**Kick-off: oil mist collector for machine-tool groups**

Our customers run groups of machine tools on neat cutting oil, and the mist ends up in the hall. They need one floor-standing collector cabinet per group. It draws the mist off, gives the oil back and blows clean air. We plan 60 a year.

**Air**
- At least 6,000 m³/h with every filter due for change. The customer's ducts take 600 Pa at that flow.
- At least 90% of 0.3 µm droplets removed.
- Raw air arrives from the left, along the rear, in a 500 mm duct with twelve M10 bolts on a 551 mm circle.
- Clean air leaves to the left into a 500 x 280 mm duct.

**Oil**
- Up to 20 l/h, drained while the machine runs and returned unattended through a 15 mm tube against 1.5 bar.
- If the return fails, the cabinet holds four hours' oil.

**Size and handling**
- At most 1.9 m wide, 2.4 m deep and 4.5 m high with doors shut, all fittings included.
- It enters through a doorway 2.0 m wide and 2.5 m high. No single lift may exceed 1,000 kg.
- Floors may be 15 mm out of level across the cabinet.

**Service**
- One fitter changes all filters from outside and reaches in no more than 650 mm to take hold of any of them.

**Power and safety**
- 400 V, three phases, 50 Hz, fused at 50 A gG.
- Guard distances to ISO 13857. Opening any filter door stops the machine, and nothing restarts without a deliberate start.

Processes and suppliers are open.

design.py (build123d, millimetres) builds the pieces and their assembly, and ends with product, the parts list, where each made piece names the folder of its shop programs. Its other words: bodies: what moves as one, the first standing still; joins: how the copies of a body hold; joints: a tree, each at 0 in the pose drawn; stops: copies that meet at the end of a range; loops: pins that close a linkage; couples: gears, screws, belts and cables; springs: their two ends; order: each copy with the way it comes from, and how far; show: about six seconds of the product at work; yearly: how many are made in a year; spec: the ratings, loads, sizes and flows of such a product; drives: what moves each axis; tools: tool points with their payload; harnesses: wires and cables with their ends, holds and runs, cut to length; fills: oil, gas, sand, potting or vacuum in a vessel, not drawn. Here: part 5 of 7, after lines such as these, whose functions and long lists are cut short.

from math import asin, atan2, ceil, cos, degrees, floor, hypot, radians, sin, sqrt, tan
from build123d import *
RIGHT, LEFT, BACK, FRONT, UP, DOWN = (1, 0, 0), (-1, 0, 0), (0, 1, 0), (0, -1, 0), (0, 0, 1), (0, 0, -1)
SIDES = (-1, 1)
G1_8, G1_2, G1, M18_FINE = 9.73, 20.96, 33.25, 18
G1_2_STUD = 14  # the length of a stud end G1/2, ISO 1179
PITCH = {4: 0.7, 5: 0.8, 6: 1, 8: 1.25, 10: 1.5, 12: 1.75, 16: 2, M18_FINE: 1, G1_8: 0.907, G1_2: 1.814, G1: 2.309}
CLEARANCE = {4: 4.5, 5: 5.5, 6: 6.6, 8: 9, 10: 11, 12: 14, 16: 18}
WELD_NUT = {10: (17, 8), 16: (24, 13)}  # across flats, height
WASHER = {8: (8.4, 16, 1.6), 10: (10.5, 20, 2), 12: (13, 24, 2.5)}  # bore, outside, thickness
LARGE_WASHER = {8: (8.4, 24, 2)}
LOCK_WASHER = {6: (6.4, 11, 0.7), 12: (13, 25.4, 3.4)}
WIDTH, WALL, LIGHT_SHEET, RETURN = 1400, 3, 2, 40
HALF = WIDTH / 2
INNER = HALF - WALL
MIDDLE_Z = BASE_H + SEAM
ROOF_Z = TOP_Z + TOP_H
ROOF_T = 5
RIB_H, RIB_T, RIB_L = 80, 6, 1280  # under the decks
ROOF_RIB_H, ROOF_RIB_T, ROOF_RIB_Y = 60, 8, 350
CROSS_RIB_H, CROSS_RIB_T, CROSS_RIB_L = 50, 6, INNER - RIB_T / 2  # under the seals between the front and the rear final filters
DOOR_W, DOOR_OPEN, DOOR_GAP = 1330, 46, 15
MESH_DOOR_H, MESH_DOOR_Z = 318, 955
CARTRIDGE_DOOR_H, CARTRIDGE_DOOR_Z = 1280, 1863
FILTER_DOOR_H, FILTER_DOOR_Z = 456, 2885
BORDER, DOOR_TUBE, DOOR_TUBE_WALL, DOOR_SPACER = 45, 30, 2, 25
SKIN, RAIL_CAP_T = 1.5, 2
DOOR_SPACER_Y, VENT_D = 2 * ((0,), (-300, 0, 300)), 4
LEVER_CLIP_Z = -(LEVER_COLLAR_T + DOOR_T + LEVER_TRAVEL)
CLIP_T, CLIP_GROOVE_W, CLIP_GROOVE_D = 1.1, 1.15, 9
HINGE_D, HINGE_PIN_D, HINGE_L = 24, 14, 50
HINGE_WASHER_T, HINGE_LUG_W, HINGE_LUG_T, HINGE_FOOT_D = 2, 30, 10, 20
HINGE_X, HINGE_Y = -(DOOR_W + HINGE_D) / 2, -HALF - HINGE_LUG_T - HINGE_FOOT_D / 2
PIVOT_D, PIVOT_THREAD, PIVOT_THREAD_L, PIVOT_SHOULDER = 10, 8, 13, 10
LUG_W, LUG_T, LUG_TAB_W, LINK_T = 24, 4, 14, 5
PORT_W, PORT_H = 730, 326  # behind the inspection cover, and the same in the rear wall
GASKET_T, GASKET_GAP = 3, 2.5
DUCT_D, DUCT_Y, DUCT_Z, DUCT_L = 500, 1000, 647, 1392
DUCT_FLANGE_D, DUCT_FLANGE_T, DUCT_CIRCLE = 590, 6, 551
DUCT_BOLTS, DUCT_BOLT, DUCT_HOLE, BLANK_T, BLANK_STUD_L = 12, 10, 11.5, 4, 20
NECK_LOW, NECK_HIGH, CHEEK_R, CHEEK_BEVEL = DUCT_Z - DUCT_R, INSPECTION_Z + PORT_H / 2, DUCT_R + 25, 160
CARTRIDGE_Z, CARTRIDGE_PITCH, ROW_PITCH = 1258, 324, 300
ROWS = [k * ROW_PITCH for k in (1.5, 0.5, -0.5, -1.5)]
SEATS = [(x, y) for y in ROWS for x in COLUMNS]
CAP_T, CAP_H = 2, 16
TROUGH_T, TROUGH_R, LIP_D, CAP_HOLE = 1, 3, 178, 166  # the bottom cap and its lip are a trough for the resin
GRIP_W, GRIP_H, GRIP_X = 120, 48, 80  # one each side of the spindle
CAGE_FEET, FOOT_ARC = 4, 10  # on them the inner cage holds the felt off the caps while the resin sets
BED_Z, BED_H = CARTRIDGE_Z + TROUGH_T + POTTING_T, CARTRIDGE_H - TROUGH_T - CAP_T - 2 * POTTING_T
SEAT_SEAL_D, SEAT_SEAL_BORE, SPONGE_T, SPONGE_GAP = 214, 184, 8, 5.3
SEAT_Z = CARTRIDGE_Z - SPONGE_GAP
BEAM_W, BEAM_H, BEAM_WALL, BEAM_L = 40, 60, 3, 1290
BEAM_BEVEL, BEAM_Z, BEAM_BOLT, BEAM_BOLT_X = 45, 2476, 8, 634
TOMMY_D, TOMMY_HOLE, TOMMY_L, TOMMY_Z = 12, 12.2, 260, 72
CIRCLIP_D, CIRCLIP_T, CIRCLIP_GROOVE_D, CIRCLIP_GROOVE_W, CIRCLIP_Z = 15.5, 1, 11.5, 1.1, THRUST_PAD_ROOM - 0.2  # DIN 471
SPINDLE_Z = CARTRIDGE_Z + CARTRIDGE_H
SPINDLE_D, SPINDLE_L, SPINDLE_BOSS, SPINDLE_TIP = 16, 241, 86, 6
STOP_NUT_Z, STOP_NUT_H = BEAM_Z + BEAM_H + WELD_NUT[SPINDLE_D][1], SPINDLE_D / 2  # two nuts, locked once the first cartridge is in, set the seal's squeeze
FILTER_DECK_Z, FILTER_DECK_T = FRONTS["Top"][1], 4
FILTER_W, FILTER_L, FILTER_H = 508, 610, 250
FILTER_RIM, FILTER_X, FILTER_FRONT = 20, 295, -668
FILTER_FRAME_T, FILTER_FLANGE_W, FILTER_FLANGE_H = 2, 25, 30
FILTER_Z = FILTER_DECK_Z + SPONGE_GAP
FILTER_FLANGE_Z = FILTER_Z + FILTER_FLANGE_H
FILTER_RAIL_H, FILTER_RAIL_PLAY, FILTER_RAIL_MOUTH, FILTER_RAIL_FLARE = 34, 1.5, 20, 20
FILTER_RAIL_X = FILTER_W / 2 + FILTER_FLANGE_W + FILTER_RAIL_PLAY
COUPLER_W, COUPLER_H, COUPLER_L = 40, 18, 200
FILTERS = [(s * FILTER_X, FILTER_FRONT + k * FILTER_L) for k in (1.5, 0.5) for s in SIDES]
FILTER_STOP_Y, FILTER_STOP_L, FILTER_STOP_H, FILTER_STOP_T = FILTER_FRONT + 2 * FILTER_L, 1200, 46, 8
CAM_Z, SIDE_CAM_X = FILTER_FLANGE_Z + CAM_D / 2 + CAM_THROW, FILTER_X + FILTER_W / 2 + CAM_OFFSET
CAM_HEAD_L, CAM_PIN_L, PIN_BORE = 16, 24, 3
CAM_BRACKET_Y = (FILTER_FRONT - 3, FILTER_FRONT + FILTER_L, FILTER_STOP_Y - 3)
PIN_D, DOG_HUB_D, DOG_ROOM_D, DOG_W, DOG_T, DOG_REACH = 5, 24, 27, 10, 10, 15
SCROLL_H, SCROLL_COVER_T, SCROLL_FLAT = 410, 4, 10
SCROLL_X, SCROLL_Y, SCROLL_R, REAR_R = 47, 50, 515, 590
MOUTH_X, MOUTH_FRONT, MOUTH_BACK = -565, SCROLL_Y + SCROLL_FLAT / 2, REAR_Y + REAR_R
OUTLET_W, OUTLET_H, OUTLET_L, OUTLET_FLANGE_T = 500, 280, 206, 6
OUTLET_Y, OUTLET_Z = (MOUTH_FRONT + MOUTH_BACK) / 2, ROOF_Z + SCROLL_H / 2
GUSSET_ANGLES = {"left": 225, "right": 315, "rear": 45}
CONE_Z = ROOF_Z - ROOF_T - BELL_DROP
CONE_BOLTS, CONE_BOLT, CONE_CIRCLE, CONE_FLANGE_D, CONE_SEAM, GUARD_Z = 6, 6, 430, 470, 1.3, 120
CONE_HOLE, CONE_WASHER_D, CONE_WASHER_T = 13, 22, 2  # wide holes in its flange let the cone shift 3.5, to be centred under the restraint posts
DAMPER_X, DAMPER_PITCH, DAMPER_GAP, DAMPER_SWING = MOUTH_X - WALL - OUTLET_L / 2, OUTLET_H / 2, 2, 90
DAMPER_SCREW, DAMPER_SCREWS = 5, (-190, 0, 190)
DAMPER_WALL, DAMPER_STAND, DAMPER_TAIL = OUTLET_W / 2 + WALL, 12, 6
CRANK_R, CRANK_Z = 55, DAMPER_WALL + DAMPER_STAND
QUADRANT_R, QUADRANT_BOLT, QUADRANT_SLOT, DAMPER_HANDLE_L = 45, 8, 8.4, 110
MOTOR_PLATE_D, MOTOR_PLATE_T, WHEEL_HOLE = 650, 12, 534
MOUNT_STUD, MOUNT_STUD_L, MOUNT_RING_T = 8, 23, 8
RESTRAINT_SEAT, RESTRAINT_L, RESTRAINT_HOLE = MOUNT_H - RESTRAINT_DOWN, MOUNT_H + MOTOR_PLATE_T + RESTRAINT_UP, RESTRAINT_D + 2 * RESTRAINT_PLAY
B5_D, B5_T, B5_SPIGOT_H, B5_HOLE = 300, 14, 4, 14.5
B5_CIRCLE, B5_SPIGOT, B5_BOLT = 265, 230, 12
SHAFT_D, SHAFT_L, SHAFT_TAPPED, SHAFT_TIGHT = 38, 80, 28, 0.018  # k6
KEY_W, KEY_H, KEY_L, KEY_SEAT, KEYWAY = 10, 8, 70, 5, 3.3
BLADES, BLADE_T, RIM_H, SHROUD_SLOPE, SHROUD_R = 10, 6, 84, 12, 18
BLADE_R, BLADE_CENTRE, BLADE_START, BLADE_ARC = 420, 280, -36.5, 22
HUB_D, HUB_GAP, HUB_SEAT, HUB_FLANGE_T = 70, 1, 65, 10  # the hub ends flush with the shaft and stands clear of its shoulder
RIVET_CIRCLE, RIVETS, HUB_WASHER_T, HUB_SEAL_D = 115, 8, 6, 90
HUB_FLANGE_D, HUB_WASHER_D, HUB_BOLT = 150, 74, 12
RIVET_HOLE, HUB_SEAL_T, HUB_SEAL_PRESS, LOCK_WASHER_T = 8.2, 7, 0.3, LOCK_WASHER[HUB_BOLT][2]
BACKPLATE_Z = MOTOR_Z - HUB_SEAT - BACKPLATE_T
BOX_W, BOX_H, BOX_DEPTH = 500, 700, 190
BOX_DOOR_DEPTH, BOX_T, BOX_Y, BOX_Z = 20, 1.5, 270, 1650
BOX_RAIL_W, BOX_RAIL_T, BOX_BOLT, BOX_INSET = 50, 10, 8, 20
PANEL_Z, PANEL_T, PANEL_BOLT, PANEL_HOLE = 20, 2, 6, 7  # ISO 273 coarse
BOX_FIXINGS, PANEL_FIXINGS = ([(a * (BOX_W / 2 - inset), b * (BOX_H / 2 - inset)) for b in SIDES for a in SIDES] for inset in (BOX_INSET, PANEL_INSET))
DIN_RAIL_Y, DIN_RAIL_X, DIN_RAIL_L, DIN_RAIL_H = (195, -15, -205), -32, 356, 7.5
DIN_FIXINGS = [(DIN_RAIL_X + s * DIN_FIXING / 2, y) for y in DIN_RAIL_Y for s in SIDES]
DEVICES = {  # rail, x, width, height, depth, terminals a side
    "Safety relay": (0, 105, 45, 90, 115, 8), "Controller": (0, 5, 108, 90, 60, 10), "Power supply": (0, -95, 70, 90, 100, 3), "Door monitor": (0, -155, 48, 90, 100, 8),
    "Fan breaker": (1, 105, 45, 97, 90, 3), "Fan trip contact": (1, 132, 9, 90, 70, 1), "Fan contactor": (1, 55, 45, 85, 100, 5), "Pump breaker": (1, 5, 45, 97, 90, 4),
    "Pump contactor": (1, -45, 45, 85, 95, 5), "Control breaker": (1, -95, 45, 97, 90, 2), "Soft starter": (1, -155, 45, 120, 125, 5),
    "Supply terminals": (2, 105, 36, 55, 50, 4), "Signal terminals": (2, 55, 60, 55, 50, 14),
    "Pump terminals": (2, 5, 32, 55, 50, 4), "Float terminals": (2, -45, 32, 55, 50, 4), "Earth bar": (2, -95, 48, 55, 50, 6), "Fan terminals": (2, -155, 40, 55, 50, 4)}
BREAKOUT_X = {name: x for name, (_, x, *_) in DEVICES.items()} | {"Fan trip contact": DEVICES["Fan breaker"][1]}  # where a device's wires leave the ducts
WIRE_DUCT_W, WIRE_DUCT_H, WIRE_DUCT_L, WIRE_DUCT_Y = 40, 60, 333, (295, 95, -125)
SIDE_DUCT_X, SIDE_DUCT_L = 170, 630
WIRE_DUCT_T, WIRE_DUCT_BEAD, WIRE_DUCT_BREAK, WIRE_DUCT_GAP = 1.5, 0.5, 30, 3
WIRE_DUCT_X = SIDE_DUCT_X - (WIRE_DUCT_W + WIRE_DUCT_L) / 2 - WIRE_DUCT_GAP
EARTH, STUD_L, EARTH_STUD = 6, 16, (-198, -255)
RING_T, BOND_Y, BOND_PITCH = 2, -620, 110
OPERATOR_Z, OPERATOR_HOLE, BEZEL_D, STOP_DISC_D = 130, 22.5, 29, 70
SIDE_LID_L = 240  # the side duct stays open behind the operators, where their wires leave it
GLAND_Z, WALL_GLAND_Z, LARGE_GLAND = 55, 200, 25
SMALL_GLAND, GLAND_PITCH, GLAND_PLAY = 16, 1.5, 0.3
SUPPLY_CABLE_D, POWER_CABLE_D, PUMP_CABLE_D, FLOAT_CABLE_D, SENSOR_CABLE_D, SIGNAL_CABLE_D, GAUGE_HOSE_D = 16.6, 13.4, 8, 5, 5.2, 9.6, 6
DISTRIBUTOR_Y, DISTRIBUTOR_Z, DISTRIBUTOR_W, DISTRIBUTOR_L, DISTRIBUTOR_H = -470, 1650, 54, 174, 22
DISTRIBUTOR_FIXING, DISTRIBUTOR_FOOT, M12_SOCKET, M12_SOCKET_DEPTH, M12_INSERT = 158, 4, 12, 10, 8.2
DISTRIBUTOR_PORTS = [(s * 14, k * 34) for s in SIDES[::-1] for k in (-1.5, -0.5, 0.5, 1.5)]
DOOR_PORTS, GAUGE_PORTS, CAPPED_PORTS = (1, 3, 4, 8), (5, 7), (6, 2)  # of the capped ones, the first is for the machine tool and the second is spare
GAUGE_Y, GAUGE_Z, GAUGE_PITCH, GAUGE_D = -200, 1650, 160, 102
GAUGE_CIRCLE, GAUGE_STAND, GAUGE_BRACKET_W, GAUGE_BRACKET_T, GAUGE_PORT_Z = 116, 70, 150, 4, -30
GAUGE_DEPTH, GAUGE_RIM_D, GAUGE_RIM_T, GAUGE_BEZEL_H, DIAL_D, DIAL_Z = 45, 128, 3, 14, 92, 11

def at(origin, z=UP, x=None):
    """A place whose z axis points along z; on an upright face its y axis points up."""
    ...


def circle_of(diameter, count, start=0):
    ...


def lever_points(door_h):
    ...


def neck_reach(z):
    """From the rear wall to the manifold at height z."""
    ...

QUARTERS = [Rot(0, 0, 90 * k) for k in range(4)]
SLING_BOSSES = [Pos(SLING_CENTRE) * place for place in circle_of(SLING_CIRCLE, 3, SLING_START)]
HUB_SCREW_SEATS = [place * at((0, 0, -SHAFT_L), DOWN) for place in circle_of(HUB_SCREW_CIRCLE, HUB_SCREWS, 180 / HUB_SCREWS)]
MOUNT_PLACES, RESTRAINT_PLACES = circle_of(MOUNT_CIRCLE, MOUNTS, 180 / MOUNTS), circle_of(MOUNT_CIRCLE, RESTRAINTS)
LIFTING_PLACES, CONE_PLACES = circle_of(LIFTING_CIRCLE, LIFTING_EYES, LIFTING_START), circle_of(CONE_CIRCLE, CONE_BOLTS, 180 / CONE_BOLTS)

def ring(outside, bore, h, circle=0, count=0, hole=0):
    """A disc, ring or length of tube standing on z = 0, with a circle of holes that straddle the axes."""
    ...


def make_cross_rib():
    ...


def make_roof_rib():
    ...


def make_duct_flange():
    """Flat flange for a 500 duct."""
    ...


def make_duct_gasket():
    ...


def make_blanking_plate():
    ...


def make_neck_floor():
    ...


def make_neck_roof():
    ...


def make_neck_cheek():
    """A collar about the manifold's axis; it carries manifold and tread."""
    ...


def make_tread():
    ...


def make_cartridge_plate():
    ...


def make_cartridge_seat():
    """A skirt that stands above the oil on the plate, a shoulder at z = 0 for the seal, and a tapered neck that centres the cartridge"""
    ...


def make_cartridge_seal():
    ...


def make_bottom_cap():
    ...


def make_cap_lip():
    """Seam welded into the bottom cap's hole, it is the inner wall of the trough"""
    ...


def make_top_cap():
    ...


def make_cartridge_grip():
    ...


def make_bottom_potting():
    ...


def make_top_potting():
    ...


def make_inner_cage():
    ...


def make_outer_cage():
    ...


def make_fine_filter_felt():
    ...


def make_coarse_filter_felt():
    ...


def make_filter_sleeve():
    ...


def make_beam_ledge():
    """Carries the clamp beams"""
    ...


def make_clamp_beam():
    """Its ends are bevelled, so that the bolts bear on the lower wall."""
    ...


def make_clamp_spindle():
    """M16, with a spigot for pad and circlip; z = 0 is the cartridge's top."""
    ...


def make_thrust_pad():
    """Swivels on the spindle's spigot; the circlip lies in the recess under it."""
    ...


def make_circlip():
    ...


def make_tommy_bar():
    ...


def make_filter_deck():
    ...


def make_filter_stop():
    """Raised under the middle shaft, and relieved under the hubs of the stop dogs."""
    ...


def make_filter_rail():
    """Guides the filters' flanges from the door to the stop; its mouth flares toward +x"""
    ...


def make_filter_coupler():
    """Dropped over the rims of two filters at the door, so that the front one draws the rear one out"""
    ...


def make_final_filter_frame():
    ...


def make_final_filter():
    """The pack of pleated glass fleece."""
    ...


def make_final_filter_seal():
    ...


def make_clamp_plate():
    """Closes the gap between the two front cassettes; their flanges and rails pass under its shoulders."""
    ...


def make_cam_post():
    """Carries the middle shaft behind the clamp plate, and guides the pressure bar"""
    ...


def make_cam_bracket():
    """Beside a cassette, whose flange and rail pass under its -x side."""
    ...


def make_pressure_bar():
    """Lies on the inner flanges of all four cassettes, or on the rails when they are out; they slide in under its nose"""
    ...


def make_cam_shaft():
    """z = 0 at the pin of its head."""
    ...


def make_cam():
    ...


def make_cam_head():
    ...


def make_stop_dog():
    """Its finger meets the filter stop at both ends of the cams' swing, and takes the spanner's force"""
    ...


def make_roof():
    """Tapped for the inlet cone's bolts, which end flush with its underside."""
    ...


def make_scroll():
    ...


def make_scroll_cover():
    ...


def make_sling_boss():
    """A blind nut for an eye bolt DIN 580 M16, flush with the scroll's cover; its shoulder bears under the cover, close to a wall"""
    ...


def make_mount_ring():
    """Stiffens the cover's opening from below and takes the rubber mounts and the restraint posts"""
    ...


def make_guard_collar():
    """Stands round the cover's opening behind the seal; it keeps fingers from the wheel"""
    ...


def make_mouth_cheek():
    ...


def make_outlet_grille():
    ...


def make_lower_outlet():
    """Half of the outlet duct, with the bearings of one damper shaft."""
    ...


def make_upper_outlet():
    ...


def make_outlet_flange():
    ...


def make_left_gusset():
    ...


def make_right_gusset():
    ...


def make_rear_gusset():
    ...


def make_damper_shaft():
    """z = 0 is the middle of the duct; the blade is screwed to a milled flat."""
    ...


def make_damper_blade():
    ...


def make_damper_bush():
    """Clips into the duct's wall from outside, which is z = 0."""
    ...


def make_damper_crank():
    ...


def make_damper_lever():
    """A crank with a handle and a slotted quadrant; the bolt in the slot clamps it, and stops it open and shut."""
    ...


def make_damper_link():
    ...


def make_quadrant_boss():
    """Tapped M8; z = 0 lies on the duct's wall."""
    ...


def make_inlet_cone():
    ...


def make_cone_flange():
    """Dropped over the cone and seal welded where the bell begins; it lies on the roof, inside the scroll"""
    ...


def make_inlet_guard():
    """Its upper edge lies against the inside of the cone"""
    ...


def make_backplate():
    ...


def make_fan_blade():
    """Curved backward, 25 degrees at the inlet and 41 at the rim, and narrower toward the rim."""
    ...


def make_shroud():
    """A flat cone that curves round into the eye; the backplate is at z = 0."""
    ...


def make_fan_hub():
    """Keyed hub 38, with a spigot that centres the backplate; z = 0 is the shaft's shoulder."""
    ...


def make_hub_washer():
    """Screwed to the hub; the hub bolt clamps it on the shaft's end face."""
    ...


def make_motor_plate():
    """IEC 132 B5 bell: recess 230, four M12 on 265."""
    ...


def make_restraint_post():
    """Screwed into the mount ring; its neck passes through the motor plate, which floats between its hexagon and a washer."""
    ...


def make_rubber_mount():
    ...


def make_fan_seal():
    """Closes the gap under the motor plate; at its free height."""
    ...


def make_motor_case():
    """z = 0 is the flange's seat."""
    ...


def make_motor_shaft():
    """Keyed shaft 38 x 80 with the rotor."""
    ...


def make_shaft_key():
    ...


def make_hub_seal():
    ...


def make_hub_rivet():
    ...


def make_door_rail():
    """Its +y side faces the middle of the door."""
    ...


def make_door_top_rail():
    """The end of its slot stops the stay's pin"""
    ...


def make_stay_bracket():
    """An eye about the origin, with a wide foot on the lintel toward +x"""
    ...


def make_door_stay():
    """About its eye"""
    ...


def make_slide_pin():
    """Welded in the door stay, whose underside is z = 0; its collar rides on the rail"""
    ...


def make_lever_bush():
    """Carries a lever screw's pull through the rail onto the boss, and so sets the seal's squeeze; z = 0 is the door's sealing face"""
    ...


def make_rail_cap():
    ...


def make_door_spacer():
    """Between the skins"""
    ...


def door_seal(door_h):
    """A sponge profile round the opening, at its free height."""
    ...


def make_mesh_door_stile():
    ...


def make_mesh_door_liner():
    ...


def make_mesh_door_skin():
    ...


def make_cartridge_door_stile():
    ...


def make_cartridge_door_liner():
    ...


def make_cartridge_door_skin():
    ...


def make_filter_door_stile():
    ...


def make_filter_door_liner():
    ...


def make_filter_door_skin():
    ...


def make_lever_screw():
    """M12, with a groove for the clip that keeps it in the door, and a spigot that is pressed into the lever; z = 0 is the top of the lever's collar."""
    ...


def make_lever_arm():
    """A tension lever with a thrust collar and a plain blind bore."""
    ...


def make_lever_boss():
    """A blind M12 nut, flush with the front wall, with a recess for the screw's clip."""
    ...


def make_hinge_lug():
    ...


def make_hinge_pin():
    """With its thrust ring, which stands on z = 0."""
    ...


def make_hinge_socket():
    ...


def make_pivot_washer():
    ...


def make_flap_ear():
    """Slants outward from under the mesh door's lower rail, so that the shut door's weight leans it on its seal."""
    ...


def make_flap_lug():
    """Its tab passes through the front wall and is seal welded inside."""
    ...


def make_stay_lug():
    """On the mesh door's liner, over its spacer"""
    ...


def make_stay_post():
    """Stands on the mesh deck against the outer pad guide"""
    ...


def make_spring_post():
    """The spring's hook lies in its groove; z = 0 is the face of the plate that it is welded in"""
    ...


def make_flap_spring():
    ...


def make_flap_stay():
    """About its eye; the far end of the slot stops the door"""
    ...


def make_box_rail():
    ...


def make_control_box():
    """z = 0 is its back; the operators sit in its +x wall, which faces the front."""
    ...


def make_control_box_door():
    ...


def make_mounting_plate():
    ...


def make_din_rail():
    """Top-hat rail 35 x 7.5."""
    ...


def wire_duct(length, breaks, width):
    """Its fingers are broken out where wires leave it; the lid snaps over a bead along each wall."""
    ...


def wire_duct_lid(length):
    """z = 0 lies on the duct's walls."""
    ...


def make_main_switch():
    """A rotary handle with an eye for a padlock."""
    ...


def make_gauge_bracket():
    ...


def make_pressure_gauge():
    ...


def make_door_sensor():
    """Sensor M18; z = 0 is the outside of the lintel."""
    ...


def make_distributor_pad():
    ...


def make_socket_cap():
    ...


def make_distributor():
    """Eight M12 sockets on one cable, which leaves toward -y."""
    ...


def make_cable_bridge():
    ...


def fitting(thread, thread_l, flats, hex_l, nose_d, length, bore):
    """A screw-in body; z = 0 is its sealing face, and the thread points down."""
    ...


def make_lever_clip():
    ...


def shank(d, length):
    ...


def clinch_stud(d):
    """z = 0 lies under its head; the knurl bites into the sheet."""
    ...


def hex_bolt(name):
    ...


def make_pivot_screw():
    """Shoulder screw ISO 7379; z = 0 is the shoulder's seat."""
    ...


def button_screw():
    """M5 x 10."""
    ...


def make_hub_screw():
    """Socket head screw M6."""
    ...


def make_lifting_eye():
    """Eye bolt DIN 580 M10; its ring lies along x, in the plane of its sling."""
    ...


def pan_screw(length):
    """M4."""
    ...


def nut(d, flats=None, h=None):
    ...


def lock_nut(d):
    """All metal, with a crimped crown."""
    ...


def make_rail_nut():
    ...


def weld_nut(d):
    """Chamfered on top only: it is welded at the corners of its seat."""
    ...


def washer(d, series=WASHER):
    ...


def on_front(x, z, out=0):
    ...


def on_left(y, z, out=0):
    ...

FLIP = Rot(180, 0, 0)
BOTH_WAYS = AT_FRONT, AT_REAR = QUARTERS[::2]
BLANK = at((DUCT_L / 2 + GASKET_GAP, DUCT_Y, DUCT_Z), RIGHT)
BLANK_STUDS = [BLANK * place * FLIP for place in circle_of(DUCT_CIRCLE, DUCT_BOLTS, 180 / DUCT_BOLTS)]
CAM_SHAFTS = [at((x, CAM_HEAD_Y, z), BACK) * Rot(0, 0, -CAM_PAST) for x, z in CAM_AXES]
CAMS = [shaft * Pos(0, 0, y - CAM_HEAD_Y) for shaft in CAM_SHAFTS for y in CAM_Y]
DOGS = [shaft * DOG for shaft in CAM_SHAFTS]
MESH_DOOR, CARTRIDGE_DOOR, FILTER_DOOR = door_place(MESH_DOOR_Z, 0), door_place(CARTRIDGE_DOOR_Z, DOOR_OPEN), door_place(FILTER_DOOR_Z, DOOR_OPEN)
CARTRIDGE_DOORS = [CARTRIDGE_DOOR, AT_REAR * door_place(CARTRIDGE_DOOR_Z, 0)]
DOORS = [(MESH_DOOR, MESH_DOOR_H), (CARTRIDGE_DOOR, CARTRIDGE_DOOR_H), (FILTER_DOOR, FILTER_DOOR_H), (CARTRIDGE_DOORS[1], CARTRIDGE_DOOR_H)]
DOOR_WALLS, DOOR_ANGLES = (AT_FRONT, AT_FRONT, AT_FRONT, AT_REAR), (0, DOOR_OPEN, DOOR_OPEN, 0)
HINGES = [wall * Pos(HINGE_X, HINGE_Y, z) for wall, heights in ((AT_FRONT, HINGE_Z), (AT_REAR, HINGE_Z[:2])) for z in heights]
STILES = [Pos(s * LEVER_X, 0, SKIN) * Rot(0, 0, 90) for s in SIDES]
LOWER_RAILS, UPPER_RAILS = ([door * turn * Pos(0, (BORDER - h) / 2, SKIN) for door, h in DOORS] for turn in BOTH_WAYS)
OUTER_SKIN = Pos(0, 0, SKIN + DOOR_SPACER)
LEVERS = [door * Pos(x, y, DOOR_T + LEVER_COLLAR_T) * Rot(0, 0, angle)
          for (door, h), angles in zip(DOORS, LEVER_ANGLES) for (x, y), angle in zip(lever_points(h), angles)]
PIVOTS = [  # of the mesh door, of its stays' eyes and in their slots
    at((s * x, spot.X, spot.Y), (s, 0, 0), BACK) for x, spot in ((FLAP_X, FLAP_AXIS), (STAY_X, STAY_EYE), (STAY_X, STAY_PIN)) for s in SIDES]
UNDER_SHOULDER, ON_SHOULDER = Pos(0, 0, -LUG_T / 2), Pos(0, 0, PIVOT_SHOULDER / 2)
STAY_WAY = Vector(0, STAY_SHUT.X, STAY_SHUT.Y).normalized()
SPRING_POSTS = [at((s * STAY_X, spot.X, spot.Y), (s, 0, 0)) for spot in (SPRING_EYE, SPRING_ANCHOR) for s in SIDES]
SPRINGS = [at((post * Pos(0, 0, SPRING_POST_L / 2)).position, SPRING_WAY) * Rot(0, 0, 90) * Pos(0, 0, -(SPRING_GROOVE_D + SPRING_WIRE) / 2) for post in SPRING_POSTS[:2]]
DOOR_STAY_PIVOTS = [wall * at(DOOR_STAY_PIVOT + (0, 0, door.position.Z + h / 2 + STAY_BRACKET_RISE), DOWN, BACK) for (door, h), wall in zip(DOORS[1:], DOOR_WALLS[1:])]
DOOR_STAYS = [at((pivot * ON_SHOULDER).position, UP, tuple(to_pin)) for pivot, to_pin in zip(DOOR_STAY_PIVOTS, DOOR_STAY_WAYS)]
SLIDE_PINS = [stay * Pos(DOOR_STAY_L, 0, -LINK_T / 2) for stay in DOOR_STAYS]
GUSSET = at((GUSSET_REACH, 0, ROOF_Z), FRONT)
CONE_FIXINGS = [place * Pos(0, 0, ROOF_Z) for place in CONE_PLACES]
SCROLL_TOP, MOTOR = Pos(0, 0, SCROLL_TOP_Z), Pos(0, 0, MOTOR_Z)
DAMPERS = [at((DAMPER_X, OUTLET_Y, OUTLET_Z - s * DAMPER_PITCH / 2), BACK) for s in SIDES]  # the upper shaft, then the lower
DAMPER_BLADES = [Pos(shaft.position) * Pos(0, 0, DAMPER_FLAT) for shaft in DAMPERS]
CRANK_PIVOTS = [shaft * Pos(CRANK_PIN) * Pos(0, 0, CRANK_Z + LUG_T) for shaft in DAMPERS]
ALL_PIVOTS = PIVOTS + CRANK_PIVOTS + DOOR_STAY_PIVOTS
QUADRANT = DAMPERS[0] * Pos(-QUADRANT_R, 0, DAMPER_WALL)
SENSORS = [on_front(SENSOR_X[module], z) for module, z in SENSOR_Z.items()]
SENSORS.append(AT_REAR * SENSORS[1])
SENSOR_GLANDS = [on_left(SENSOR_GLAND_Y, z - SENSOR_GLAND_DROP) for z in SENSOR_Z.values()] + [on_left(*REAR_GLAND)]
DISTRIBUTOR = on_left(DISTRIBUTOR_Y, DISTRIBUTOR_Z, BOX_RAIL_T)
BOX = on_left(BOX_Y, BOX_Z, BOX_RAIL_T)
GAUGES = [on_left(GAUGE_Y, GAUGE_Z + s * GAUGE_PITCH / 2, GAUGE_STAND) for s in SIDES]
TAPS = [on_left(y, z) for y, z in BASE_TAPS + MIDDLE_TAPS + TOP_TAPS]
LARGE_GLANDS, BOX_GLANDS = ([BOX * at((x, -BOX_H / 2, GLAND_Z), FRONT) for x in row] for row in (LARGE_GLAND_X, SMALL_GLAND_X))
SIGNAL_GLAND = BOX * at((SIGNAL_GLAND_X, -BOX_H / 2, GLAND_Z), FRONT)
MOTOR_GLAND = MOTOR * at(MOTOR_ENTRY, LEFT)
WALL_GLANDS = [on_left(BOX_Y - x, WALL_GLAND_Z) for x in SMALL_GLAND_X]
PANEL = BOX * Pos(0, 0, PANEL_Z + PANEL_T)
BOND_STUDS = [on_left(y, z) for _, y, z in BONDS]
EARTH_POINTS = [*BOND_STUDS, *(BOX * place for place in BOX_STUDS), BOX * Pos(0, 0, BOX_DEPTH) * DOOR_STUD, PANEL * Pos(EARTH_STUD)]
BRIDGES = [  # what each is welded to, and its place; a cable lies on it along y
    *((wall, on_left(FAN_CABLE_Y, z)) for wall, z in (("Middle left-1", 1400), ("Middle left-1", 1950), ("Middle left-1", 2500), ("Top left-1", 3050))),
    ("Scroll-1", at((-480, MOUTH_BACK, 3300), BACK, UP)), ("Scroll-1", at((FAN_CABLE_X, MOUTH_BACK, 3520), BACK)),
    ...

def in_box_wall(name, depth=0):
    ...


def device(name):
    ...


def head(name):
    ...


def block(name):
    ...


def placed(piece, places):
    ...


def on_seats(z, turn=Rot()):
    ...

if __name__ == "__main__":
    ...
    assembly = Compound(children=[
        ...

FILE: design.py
        *placed(make_duct_flange(), [at((s * (DUCT_L / 2 - DUCT_FLANGE_T), DUCT_Y, DUCT_Z), (s, 0, 0)) for s in SIDES]),  # Duct flange
        BLANK * FLIP * make_duct_gasket(),  # Duct gasket-1
        BLANK * make_blanking_plate(),  # Blanking plate-1
        *placed(shank(DUCT_BOLT, BLANK_STUD_L), [place * FLIP for place in BLANK_STUDS]),  # Blank stud
        *placed(nut(DUCT_BOLT), [place * Pos(0, 0, GASKET_GAP + DUCT_FLANGE_T) for place in BLANK_STUDS]),  # Blank nut
        Pos(0, HALF + neck_reach(NECK_LOW) / 2, NECK_LOW - WALL) * make_neck_floor(),  # Neck floor-1
        Pos(0, HALF + neck_reach(NECK_HIGH) / 2, NECK_HIGH) * make_neck_roof(),  # Neck roof-1
        *placed(make_neck_cheek(), [at((x, DUCT_Y, DUCT_Z), RIGHT) for x in (-PORT_W / 2 - WALL, PORT_W / 2)]),  # Neck cheek
        Pos(0, DUCT_Y, DUCT_Z + CHEEK_R) * make_tread(),  # Tread-1

        Pos(0, 0, MIDDLE_Z) * make_cartridge_plate(),  # Cartridge plate-1
        *placed(make_cartridge_seat(), on_seats(SEAT_Z)),  # Cartridge seat
        *placed(make_cartridge_seal(), on_seats(CARTRIDGE_Z - SPONGE_T)),  # Cartridge seal
        *placed(make_bottom_cap(), on_seats(CARTRIDGE_Z)),  # Bottom cap
        *placed(make_cap_lip(), on_seats(CARTRIDGE_Z)),  # Cap lip
        *placed(make_bottom_potting(), on_seats(CARTRIDGE_Z + TROUGH_T)),  # Bottom potting
        *placed(make_inner_cage(), on_seats(BED_Z)),  # Inner cage
        *placed(make_fine_filter_felt(), on_seats(BED_Z)),  # Fine filter felt
        *placed(make_coarse_filter_felt(), on_seats(BED_Z)),  # Coarse filter felt
        *placed(make_outer_cage(), on_seats(BED_Z)),  # Outer cage
        *placed(make_filter_sleeve(), on_seats(BED_Z, QUARTERS[1])),  # Filter sleeve
        *placed(make_top_potting(), on_seats(SPINDLE_Z - CAP_T, Rot(0, 0, FOOT_ARC) * FLIP)),  # Top potting
        *placed(make_top_cap(), on_seats(SPINDLE_Z, FLIP)),  # Top cap
        *placed(make_cartridge_grip(), [top * Pos(s * GRIP_X, 0) * QUARTERS[1] for top in on_seats(SPINDLE_Z) for s in SIDES]),  # Cartridge grip
        *placed(make_beam_ledge(), [at((s * INNER, 0, BEAM_Z), DOWN, (-s, 0, 0)) for s in SIDES]),  # Beam ledge
        *placed(make_clamp_beam(), [Pos(0, y, BEAM_Z) for y in ROWS]),  # Clamp beam
        *placed(washer(BEAM_BOLT), [Pos(s * BEAM_BOLT_X, y, BEAM_Z + BEAM_WALL) for y in ROWS for s in SIDES]),  # Beam washer
        *placed(hex_bolt("Beam"), [Pos(s * BEAM_BOLT_X, y, BEAM_Z + BEAM_WALL + WASHER[BEAM_BOLT][2]) for y in ROWS for s in SIDES]),  # Beam bolt
        *placed(weld_nut(SPINDLE_D), on_seats(BEAM_Z + BEAM_H)),  # Spindle weld nut
        *placed(make_clamp_spindle(), on_seats(SPINDLE_Z)),  # Clamp spindle
        *placed(nut(SPINDLE_D, h=STOP_NUT_H), on_seats(STOP_NUT_Z) + on_seats(STOP_NUT_Z + STOP_NUT_H)),  # Spindle stop nut
        *placed(make_thrust_pad(), on_seats(SPINDLE_Z)),  # Thrust pad
        *placed(make_circlip(), on_seats(SPINDLE_Z + CIRCLIP_Z - CIRCLIP_T)),  # Circlip
        *placed(make_tommy_bar(), on_seats(SPINDLE_Z + TOMMY_Z, Rot(0, 90, 0))),  # Tommy bar

        Pos(0, 0, FILTER_DECK_Z - FILTER_DECK_T) * make_filter_deck(),  # Filter deck-1
        *placed(make_cross_rib(), [Pos(s * (RIB_T + CROSS_RIB_L) / 2, CAM_BRACKET_Y[1], FILTER_DECK_Z - FILTER_DECK_T - CROSS_RIB_H) for s in SIDES]),  # Cross rib
        at((0, FILTER_STOP_Y, FILTER_DECK_Z), BACK) * make_filter_stop(),  # Filter stop-1
        *placed(make_filter_rail(), [at((a * FILTER_X + s * FILTER_RAIL_X, 0, FILTER_DECK_Z + FILTER_RAIL_H / 2), (0, 0, s), (s, 0, 0)) for a in SIDES for s in SIDES]),  # Filter rail
        *placed(make_final_filter_frame(), [Pos(x, y, FILTER_Z) for x, y in FILTERS]),  # Final filter frame
        *placed(make_final_filter(), [Pos(x, y, FILTER_Z + FILTER_FRAME_T) for x, y in FILTERS]),  # Final filter
        *placed(make_final_filter_seal(), [Pos(x, y, FILTER_Z - SPONGE_T) for x, y in FILTERS]),  # Final filter seal
        *placed(make_filter_coupler(), [Pos(s * FILTER_X, CAM_BRACKET_Y[1], FILTER_Z + FILTER_H + SKIN - COUPLER_H) for s in SIDES]),  # Filter coupler
        at((0, CAM_BRACKET_Y[0], FILTER_DECK_Z), FRONT) * make_clamp_plate(),  # Clamp plate-1
        *placed(make_cam_post(), [at((0, y, FILTER_DECK_Z), FRONT) for y in CAM_BRACKET_Y[1:]]),  # Cam post
        *placed(make_cam_bracket(), [at((s * SIDE_CAM_X, y, FILTER_DECK_Z), (0, -s, 0)) for s in SIDES for y in CAM_BRACKET_Y]),  # Cam bracket
        Pos(0, 0, FILTER_FLANGE_Z) * make_pressure_bar(),  # Pressure bar-1
        *placed(make_cam_shaft(), CAM_SHAFTS),  # Cam shaft
        *placed(make_cam(), CAMS),  # Cam
        *placed(make_cam_head(), CAM_SHAFTS),  # Cam head
        *placed(make_stop_dog(), DOGS),  # Stop dog
        *placed(ring(PIN_D, PIN_BORE, CAM_PIN_L), [place * at((-CAM_PIN_L / 2, 0, 0), RIGHT) for place in CAMS + CAM_SHAFTS + DOGS]),  # Cam pin

        Pos(0, 0, ROOF_Z - ROOF_T) * make_roof(),  # Roof-1
        *placed(make_roof_rib(), [Pos(0, s * ROOF_RIB_Y, ROOF_Z - ROOF_T - ROOF_RIB_H) for s in SIDES]),  # Roof rib
        Pos(0, 0, ROOF_Z) * make_scroll(),  # Scroll-1
        Pos(0, 0, ROOF_Z + SCROLL_H) * make_scroll_cover(),  # Scroll cover-1
        *placed(make_sling_boss(), [SCROLL_TOP * place for place in SLING_BOSSES]),  # Sling boss
        Pos(0, 0, ROOF_Z + SCROLL_H - MOUNT_RING_T) * make_mount_ring(),  # Mount ring-1
        SCROLL_TOP * make_guard_collar(),  # Guard collar-1
        at(((MOUTH_X + SCROLL_X - SCROLL_R) / 2, MOUTH_FRONT, OUTLET_Z), BACK) * make_mouth_cheek(),  # Mouth cheek-1
        at((MOUTH_X, OUTLET_Y, OUTLET_Z), LEFT) * make_outlet_grille(),  # Outlet grille-1
        at((MOUTH_X - WALL, OUTLET_Y, OUTLET_Z), LEFT) * make_lower_outlet(),  # Lower outlet-1
        at((MOUTH_X - WALL, OUTLET_Y, OUTLET_Z), LEFT) * QUARTERS[2] * make_upper_outlet(),  # Upper outlet-1
        at((MOUTH_X - WALL - OUTLET_L, OUTLET_Y, OUTLET_Z), LEFT) * make_outlet_flange(),  # Outlet flange-1
        *placed(make_damper_bush(), [shaft * turn * Pos(0, 0, DAMPER_WALL) for shaft in DAMPERS for turn in (FLIP, Rot())]),  # Damper bush
        *placed(make_damper_shaft(), DAMPERS),  # Damper shaft
        *placed(make_damper_blade(), DAMPER_BLADES),  # Damper blade
        *placed(button_screw(), [blade * Pos(0, y, LIGHT_SHEET) for blade in DAMPER_BLADES for y in DAMPER_SCREWS]),  # Damper screw
        DAMPERS[0] * Pos(0, 0, CRANK_Z) * make_damper_lever(),  # Damper lever-1
        DAMPERS[1] * Pos(0, 0, CRANK_Z) * make_damper_crank(),  # Damper crank-1
        CRANK_PIVOTS[1] * ON_SHOULDER * Pos(0, DAMPER_PITCH / 2) * make_damper_link(),  # Damper link-1
        QUADRANT * make_quadrant_boss(),  # Quadrant boss-1
        QUADRANT * Pos(0, 0, DAMPER_STAND + LUG_T) * washer(QUADRANT_BOLT),  # Quadrant washer-1
        QUADRANT * Pos(0, 0, DAMPER_STAND + LUG_T + WASHER[QUADRANT_BOLT][2]) * hex_bolt("Quadrant"),  # Quadrant bolt-1
        Rot(0, 0, GUSSET_ANGLES["left"]) * GUSSET * make_left_gusset(),  # Left gusset-1
        Rot(0, 0, GUSSET_ANGLES["right"]) * GUSSET * make_right_gusset(),  # Right gusset-1
        Rot(0, 0, GUSSET_ANGLES["rear"]) * GUSSET * make_rear_gusset(),  # Rear gusset-1
        Pos(0, 0, CONE_Z) * make_inlet_cone(),  # Inlet cone-1
        Pos(0, 0, ROOF_Z) * make_cone_flange(),  # Cone flange-1
        Pos(0, 0, CONE_Z + GUARD_Z) * make_inlet_guard(),  # Inlet guard-1
        *placed(ring(CONE_WASHER_D, CLEARANCE[CONE_BOLT], CONE_WASHER_T), [place * Pos(0, 0, WALL) for place in CONE_FIXINGS]),  # Cone washer
        *placed(hex_bolt("Cone"), [place * Pos(0, 0, WALL + CONE_WASHER_T) for place in CONE_FIXINGS]),  # Cone bolt

        MOTOR * make_motor_plate(),  # Motor plate-1
        SCROLL_TOP * make_fan_seal(),  # Fan seal-1
        *placed(make_rubber_mount(), [SCROLL_TOP * place for place in MOUNT_PLACES]),  # Rubber mount
        *placed(washer(MOUNT_STUD), [MOTOR * place for place in MOUNT_PLACES]),  # Mount washer
        *placed(lock_nut(MOUNT_STUD), [MOTOR * place * Pos(0, 0, WASHER[MOUNT_STUD][2]) for place in MOUNT_PLACES]),  # Mount nut
        *placed(make_restraint_post(), [SCROLL_TOP * place for place in RESTRAINT_PLACES]),  # Restraint post
        *placed(washer(MOUNT_STUD, LARGE_WASHER), [SCROLL_TOP * place * Pos(0, 0, RESTRAINT_L) for place in RESTRAINT_PLACES]),  # Restraint washer
        *placed(lock_nut(MOUNT_STUD), [SCROLL_TOP * place * Pos(0, 0, RESTRAINT_L + LARGE_WASHER[MOUNT_STUD][2]) for place in RESTRAINT_PLACES]),  # Restraint nut
        *placed(make_lifting_eye(), [MOTOR * place for place in LIFTING_PLACES]),  # Lifting eye
        MOTOR * make_motor_case(),  # Motor case-1
        MOTOR * make_motor_shaft(),  # Motor shaft-1
        *placed(washer(B5_BOLT, LOCK_WASHER), [MOTOR * place * Pos(0, 0, B5_T) for place in circle_of(B5_CIRCLE, 4, 45)]),  # Motor washer
        *placed(hex_bolt("Motor"), [MOTOR * place * Pos(0, 0, B5_T + LOCK_WASHER[B5_BOLT][2]) for place in circle_of(B5_CIRCLE, 4, 45)]),  # Motor bolt
        MOTOR * Pos(0, 0, -MOTOR_PLATE_T) * make_hub_seal(),  # Hub seal-1
        MOTOR * at((SHAFT_D / 2 - KEY_SEAT, 0, -SHAFT_L / 2), RIGHT, UP) * make_shaft_key(),  # Shaft key-1
        MOTOR * make_fan_hub(),  # Fan hub-1
        MOTOR * Pos(0, 0, -SHAFT_L - HUB_WASHER_T) * make_hub_washer(),  # Hub washer-1
        *placed(make_hub_screw(), [MOTOR * seat * Pos(0, 0, HUB_WASHER_T) for seat in HUB_SCREW_SEATS]),  # Hub screw
        MOTOR * Pos(0, 0, -SHAFT_L - HUB_WASHER_T) * FLIP * washer(HUB_BOLT, LOCK_WASHER),  # Hub lock washer-1
        MOTOR * Pos(0, 0, -SHAFT_L - HUB_WASHER_T - LOCK_WASHER_T) * FLIP * hex_bolt("Hub"),  # Hub bolt-1
        Pos(0, 0, BACKPLATE_Z) * make_backplate(),  # Backplate-1
        *placed(make_hub_rivet(), [MOTOR * place * Pos(0, 0, HUB_FLANGE_T - HUB_SEAT) for place in circle_of(RIVET_CIRCLE, RIVETS, 180 / RIVETS)]),  # Hub rivet
        *placed(make_fan_blade(), [place * Pos(0, 0, BACKPLATE_Z) for place in circle_of(-2 * BLADE_CENTRE, BLADES)]),  # Fan blade
        Pos(0, 0, BACKPLATE_Z) * make_shroud(),  # Shroud-1

        *placed(make_door_rail(), [LOWER_RAILS[0], UPPER_RAILS[0], *LOWER_RAILS[1:]]),  # Door rail
        *placed(make_door_top_rail(), UPPER_RAILS[1:]),  # Door top rail
        *placed(make_rail_cap(), [door * at((a * (DOOR_W / 2 - RAIL_CAP_T), b * (h - BORDER) / 2, SKIN + DOOR_TUBE / 2), (a, 0, 0)) for door, h in DOORS for b in SIDES for a in SIDES]),  # Rail cap
        *placed(make_door_spacer(), [door * Pos(0, y, SKIN) for (door, _), levels in zip(DOORS, DOOR_SPACER_Y) for y in levels]),  # Door spacer
        *placed(make_mesh_door_stile(), [MESH_DOOR * place for place in STILES]),  # Mesh door stile
        MESH_DOOR * make_mesh_door_liner(),  # Mesh door liner-1
        MESH_DOOR * OUTER_SKIN * make_mesh_door_skin(),  # Mesh door skin-1
        on_front(0, MESH_DOOR_Z) * door_seal(MESH_DOOR_H),  # Mesh door seal-1
        *placed(make_cartridge_door_stile(), [door * place for door in CARTRIDGE_DOORS for place in STILES]),  # Cartridge door stile
        *placed(make_cartridge_door_liner(), CARTRIDGE_DOORS),  # Cartridge door liner
        *placed(make_cartridge_door_skin(), [door * OUTER_SKIN for door in CARTRIDGE_DOORS]),  # Cartridge door skin
        *placed(door_seal(CARTRIDGE_DOOR_H), [wall * on_front(0, CARTRIDGE_DOOR_Z) for wall in BOTH_WAYS]),  # Cartridge door seal
        *placed(make_filter_door_stile(), [FILTER_DOOR * place for place in STILES]),  # Filter door stile
        FILTER_DOOR * make_filter_door_liner(),  # Filter door liner-1
        FILTER_DOOR * OUTER_SKIN * make_filter_door_skin(),  # Filter door skin-1
        on_front(0, FILTER_DOOR_Z) * door_seal(FILTER_DOOR_H),  # Filter door seal-1
        *placed(make_lever_bush(), [door * Pos(x, y) for door, h in DOORS for x, y in lever_points(h)]),  # Lever bush
        *placed(make_lever_screw(), LEVERS),  # Lever screw
        *placed(make_lever_arm(), LEVERS),  # Lever arm
        *placed(make_lever_clip(), [lever * Pos(0, 0, LEVER_CLIP_Z - CLIP_T) for lever in LEVERS]),  # Lever clip
        *placed(make_lever_boss(), [wall * on_front(x, door.position.Z + y) for (door, h), wall in zip(DOORS, DOOR_WALLS) for x, y in lever_points(h)]),  # Lever boss
        *placed(make_hinge_lug(), [hinge * at((0, -HALF - HINGE_Y, -HINGE_L / 2), FRONT) for hinge in HINGES]),  # Hinge lug
        *placed(make_hinge_pin(), HINGES),  # Hinge pin
        *placed(make_hinge_socket(), [hinge * Pos(0, 0, HINGE_WASHER_T) for hinge in HINGES]),  # Hinge socket
        *placed(make_flap_lug(), [pivot * UNDER_SHOULDER for pivot in PIVOTS[:2]]),  # Flap lug
        *placed(make_flap_ear(), [at((pivot * ON_SHOULDER).position, RIGHT, UP) for pivot in PIVOTS[:2]]),  # Flap ear
        *placed(make_stay_lug(), [at((pivot * UNDER_SHOULDER).position, RIGHT, FRONT) for pivot in PIVOTS[2:4]]),  # Stay lug
        *placed(make_flap_stay(), [at((pivot * ON_SHOULDER).position, RIGHT, tuple(STAY_WAY)) for pivot in PIVOTS[2:4]]),  # Flap stay
        *placed(make_stay_post(), [at((pivot * UNDER_SHOULDER).position, RIGHT, DOWN) for pivot in PIVOTS[4:]]),  # Stay post
        *placed(make_spring_post(), SPRING_POSTS),  # Spring post
        *placed(make_flap_spring(), SPRINGS),  # Flap spring
        *placed(make_stay_bracket(), [pivot * UNDER_SHOULDER for pivot in DOOR_STAY_PIVOTS]),  # Stay bracket
        *placed(make_door_stay(), DOOR_STAYS),  # Door stay
        *placed(make_slide_pin(), SLIDE_PINS),  # Slide pin
        *placed(make_pivot_washer(), [pivot * Pos(0, 0, z) for pivot in ALL_PIVOTS for z in (0, PIVOT_SHOULDER - HINGE_WASHER_T)]),  # Pivot washer
        *placed(make_pivot_screw(), ALL_PIVOTS),  # Pivot screw
        *placed(lock_nut(PIVOT_THREAD), [pivot * Pos(0, 0, -LUG_T) * FLIP for pivot in ALL_PIVOTS]),  # Pivot nut

        *placed(make_box_rail(), [on_left(BOX_Y, BOX_Z + s * (BOX_H / 2 - BOX_INSET)) for s in SIDES]),  # Box rail
        BOX * make_control_box(),  # Control box-1
        BOX * Pos(0, 0, BOX_DEPTH) * make_control_box_door(),  # Control box door-1
        *placed(hex_bolt("Box"), [BOX * Pos(x, y, BOX_T) for x, y in BOX_FIXINGS]),  # Box bolt
        BOX * Pos(0, 0, PANEL_Z) * make_mounting_plate(),  # Mounting plate-1
        *placed(hex_bolt("Mounting plate"), [PANEL * Pos(x, y) for x, y in PANEL_FIXINGS]),  # Mounting plate bolt
        *placed(make_din_rail(), [BOX * Pos(DIN_RAIL_X, y, PANEL_Z + PANEL_T) for y in DIN_RAIL_Y]),  # DIN rail
        *placed(pan_screw(8), [PANEL * Pos(x, y, 1) for x, y in DIN_FIXINGS]),  # Rail screw
        *placed(make_rail_nut(), [PANEL * Pos(x, y, -PANEL_T) * FLIP for x, y in DIN_FIXINGS]),  # Rail nut
        device("Safety relay"),  # Safety relay-1
        device("Controller"),  # Controller-1
        device("Door monitor"),  # Door monitor-1
        device("Fan breaker"),  # Fan breaker-1
        device("Fan trip contact"),  # Fan trip contact-1
        device("Fan contactor"),  # Fan contactor-1
        device("Soft starter"),  # Soft starter-1
        device("Pump breaker"),  # Pump breaker-1
        device("Pump contactor"),  # Pump contactor-1
        device("Control breaker"),  # Control breaker-1
        device("Power supply"),  # Power supply-1
        device("Supply terminals"),  # Supply terminals-1
        device("Signal terminals"),  # Signal terminals-1
        device("Pump terminals"),  # Pump terminals-1
        device("Float terminals"),  # Float terminals-1
        device("Earth bar"),  # Earth bar-1
        device("Fan terminals"),  # Fan terminals-1
        in_box_wall("Main switch") * make_main_switch(),  # Main switch-1
        block("Main switch"),  # Main switch block-1
        head("Emergency stop"),  # Emergency stop-1
        block("Emergency stop"),  # Emergency stop block-1
        *placed(ring(STOP_DISC_D, BEZEL_D + 1, 0.5), [in_box_wall("Emergency stop"), in_box_wall("Main switch")]),  # Yellow disc
        head("Stop button"),  # Stop button-1
        block("Stop button"),  # Stop button block-1
        head("Start button"),  # Start button-1
        block("Start button"),  # Start button block-1
        head("Reset button"),  # Reset button-1
        block("Reset button"),  # Reset button block-1
        head("Run lamp"),  # Run lamp-1
        block("Run lamp"),  # Run lamp block-1
        head("Trip lamp"),  # Trip lamp-1
        block("Trip lamp"),  # Trip lamp block-1

        *placed(wire_duct(WIRE_DUCT_L, {BREAKOUT_X[name] - WIRE_DUCT_X for name, (row, *_) in DEVICES.items() if row == 1}, WIRE_DUCT_BREAK), [PANEL * Pos(WIRE_DUCT_X, y) for y in WIRE_DUCT_Y]),  # Wire duct
        PANEL * Pos(SIDE_DUCT_X, 0) * QUARTERS[1] * wire_duct(SIDE_DUCT_L, WIRE_DUCT_Y, WIRE_DUCT_W + 10),  # Side wire duct-1
        *placed(wire_duct_lid(WIRE_DUCT_L), [PANEL * Pos(WIRE_DUCT_X, y, WIRE_DUCT_H) for y in WIRE_DUCT_Y]),  # Wire duct lid
        PANEL * Pos(SIDE_DUCT_X, (SIDE_DUCT_L - SIDE_LID_L) / 2, WIRE_DUCT_H) * QUARTERS[1] * wire_duct_lid(SIDE_LID_L),  # Side duct lid-1
        PANEL * Pos(*EARTH_STUD, -PANEL_T) * clinch_stud(EARTH),  # Earth stud-1
        *placed(clinch_stud(EARTH), [place * Pos(0, 0, -WALL) for place in BOND_STUDS]),  # Bonding stud
        *placed(washer(EARTH, LOCK_WASHER), [place * Pos(0, 0, RING_T) for place in EARTH_POINTS]),  # Earth lock washer
        *placed(nut(EARTH), [place * Pos(0, 0, RING_T + LOCK_WASHER[EARTH][2]) for place in EARTH_POINTS]),  # Earth nut
        LARGE_GLANDS[0] * fitting(LARGE_GLAND, 10, 30, 5, 29, 30, SUPPLY_CABLE_D),  # Supply gland-1
        *placed(fitting(LARGE_GLAND, 10, 30, 5, 29, 30, POWER_CABLE_D), [LARGE_GLANDS[1], MOTOR_GLAND]),  # Power gland
        *placed(fitting(SMALL_GLAND, 9, 20, 4, 19, 24, PUMP_CABLE_D), BOX_GLANDS[:1] + WALL_GLANDS[:1]),  # Pump gland
        *placed(fitting(SMALL_GLAND, 9, 20, 4, 19, 24, FLOAT_CABLE_D), BOX_GLANDS[1:] + WALL_GLANDS[1:]),  # Float gland
        *placed(fitting(SMALL_GLAND, 9, 20, 4, 19, 24, SENSOR_CABLE_D), SENSOR_GLANDS),  # Sensor gland
        SIGNAL_GLAND * fitting(SMALL_GLAND, 9, 20, 4, 19, 24, SIGNAL_CABLE_D),  # Signal gland-1
        *placed(nut(LARGE_GLAND, 32, 6), [gland * Pos(0, 0, -BOX_T) * FLIP for gland in LARGE_GLANDS]),  # Large gland nut
        *placed(nut(SMALL_GLAND, 22, 5), [gland * Pos(0, 0, -t) * FLIP for glands, t in (([*BOX_GLANDS, SIGNAL_GLAND], BOX_T), (SENSOR_GLANDS + WALL_GLANDS, WALL)) for gland in glands]),  # Small gland nut
        *placed(make_cable_bridge(), [place for _, place in BRIDGES]),  # Cable bridge
        on_left(GAUGE_Y, GAUGE_Z) * make_gauge_bracket(),  # Gauge bracket-1
        *placed(make_pressure_gauge(), GAUGES),  # Pressure gauge
        *placed(pan_screw(8), [gauge * place * Pos(0, 0, GAUGE_RIM_T) for gauge in GAUGES for place in circle_of(GAUGE_CIRCLE, 3, 90)]),  # Gauge screw
        *placed(fitting(G1_8, 6, 13, 8, 12, 18, 6), TAPS),  # Pressure tap
        *placed(make_door_sensor(), SENSORS),  # Door sensor
        *placed(nut(M18_FINE, 24, 4), [sensor * Pos(0, 0, -WALL) * FLIP for sensor in SENSORS]),  # Sensor nut
        on_left(DISTRIBUTOR_Y, DISTRIBUTOR_Z) * make_distributor_pad(),  # Distributor pad-1
        DISTRIBUTOR * make_distributor(),  # Distributor-1
        *placed(pan_screw(12), [DISTRIBUTOR * Pos(0, s * DISTRIBUTOR_FIXING / 2, DISTRIBUTOR_FOOT) for s in SIDES]),  # Distributor screw
        *placed(make_socket_cap(), [DISTRIBUTOR * Pos(*DISTRIBUTOR_PORTS[port - 1], DISTRIBUTOR_H) for port in CAPPED_PORTS]),  # Socket cap
    ])


# The product: pieces, joins, joints and the order of assembly

def named(piece, first, last=None):
    """Copies first to last of a piece; with one number, from 1 to it."""
    first, last = (1, first) if last is None else (first, last)
    return [f"{piece}-{k}" for k in range(first, last + 1)]


def batch(piece, size, k):
    """The k-th set of so many copies, counted from 1."""
    return named(piece, size * (k - 1) + 1, size * k)


def flanges(k):
    """The strips of the k-th flange frame, in turn round the cabinet."""
    return [f"{strip} flange-{n}" for n in (2 * k - 1, 2 * k) for strip in ("Side", "End")]


def point(place, *offset):
    return [round(v, 3) for v in (place * Pos(*(offset or (0, 0, 0)))).position]


def way(place, direction=UP):
    return [round(v, 6) for v in (place * Pos(direction)).position - place.position]


def listed(copies):
    return [copies] if isinstance(copies, str) else list(copies)


def put(copies, side=None, travel=60):
    return {"put": listed(copies), **({"from": list(side), "travel": travel} if side else {})}


def lead(copies, *moves):
    """Moves from a copy's place outward."""
    return {"put": listed(copies), "path": [list(move) for move in moves]}


def in_place(copy, how):
    return {**put(copy), "in_place": how}


def group(name, *steps):
    return {"group": name, "steps": list(steps)}


def join(kind, these, those):
    """Each of these to each of those."""
    return [[a, b, kind] for a in listed(these) for b in listed(those)]


def pairs(kind, these, those):
    """These in equal sets, each set to one of those."""
    return [j for k, a in enumerate(these) for j in join(kind, a, those[k * len(those) // len(these)])]


def thread(male, d, pitch, start, end):
    start, end = ((0, 0, p) if isinstance(p, (int, float)) else p for p in (start, end))
    return {"male": male, "d": d, "pitch": pitch, "from": list(start), "to": list(end)}


def made(material, finish, names):
    return {name: {"folder": name.lower().replace(" ", "_"), "material": material, "finish": finish} for name in names.split(", ")}


def bought(what, material, finish, grams, *threads):
    return {"bought": what, "material": material, "finish": finish, "grams": grams, **({"threads": list(threads)} if threads else {})}


def bought_weld_nut(d, grams):
    return bought(f"weld nut DIN 929 M{d}", STEEL, "steel", grams, thread(False, d, PITCH[d], -1, WELD_NUT[d][1]))


def bought_clinch_stud(d):
    return bought(f"knurled self-clinching stud M{d}x{STUD_L}", STEEL, ZINC, 4, thread(True, d, PITCH[d], 3.5, STUD_L))


STEEL, SHEET, STAINLESS = "mild steel S235", "steel DC01", "stainless steel 304"
GREY, RED, WHITE, ZINC = "#4a5960 paint", "#ee1216 paint", "#e6e6e6 paint", "zinc steel"
FAN_MOTOR = "three-phase motor IEC 132M B5, 11 kW, 400 V, 20.5 A, 2930 rpm"
BALL_VALVE = "ball valve G1 male and female, with PTFE seats and a wing handle"
CASSETTE = f"filter cassette E11 to EN 1822, {FILTER_W} x {FILTER_L} x {FILTER_H}, 25 m2 of pleated glass fleece in a flanged frame with a sponge seal"
ENCLOSURE = f"steel enclosure {BOX_W} x {BOX_H} x {BOX_DEPTH + BOX_DOOR_DEPTH} IP54 with hinged door, lock and earth studs"
HALF_INCH = thread(True, G1_2, PITCH[G1_2], 0, -G1_2_STUD)
EIGHTH_INCH = thread(True, G1_8, PITCH[G1_8], 0, -6)
COUNT, SHAFTS = len(SEATS), len(CAM_SHAFTS)
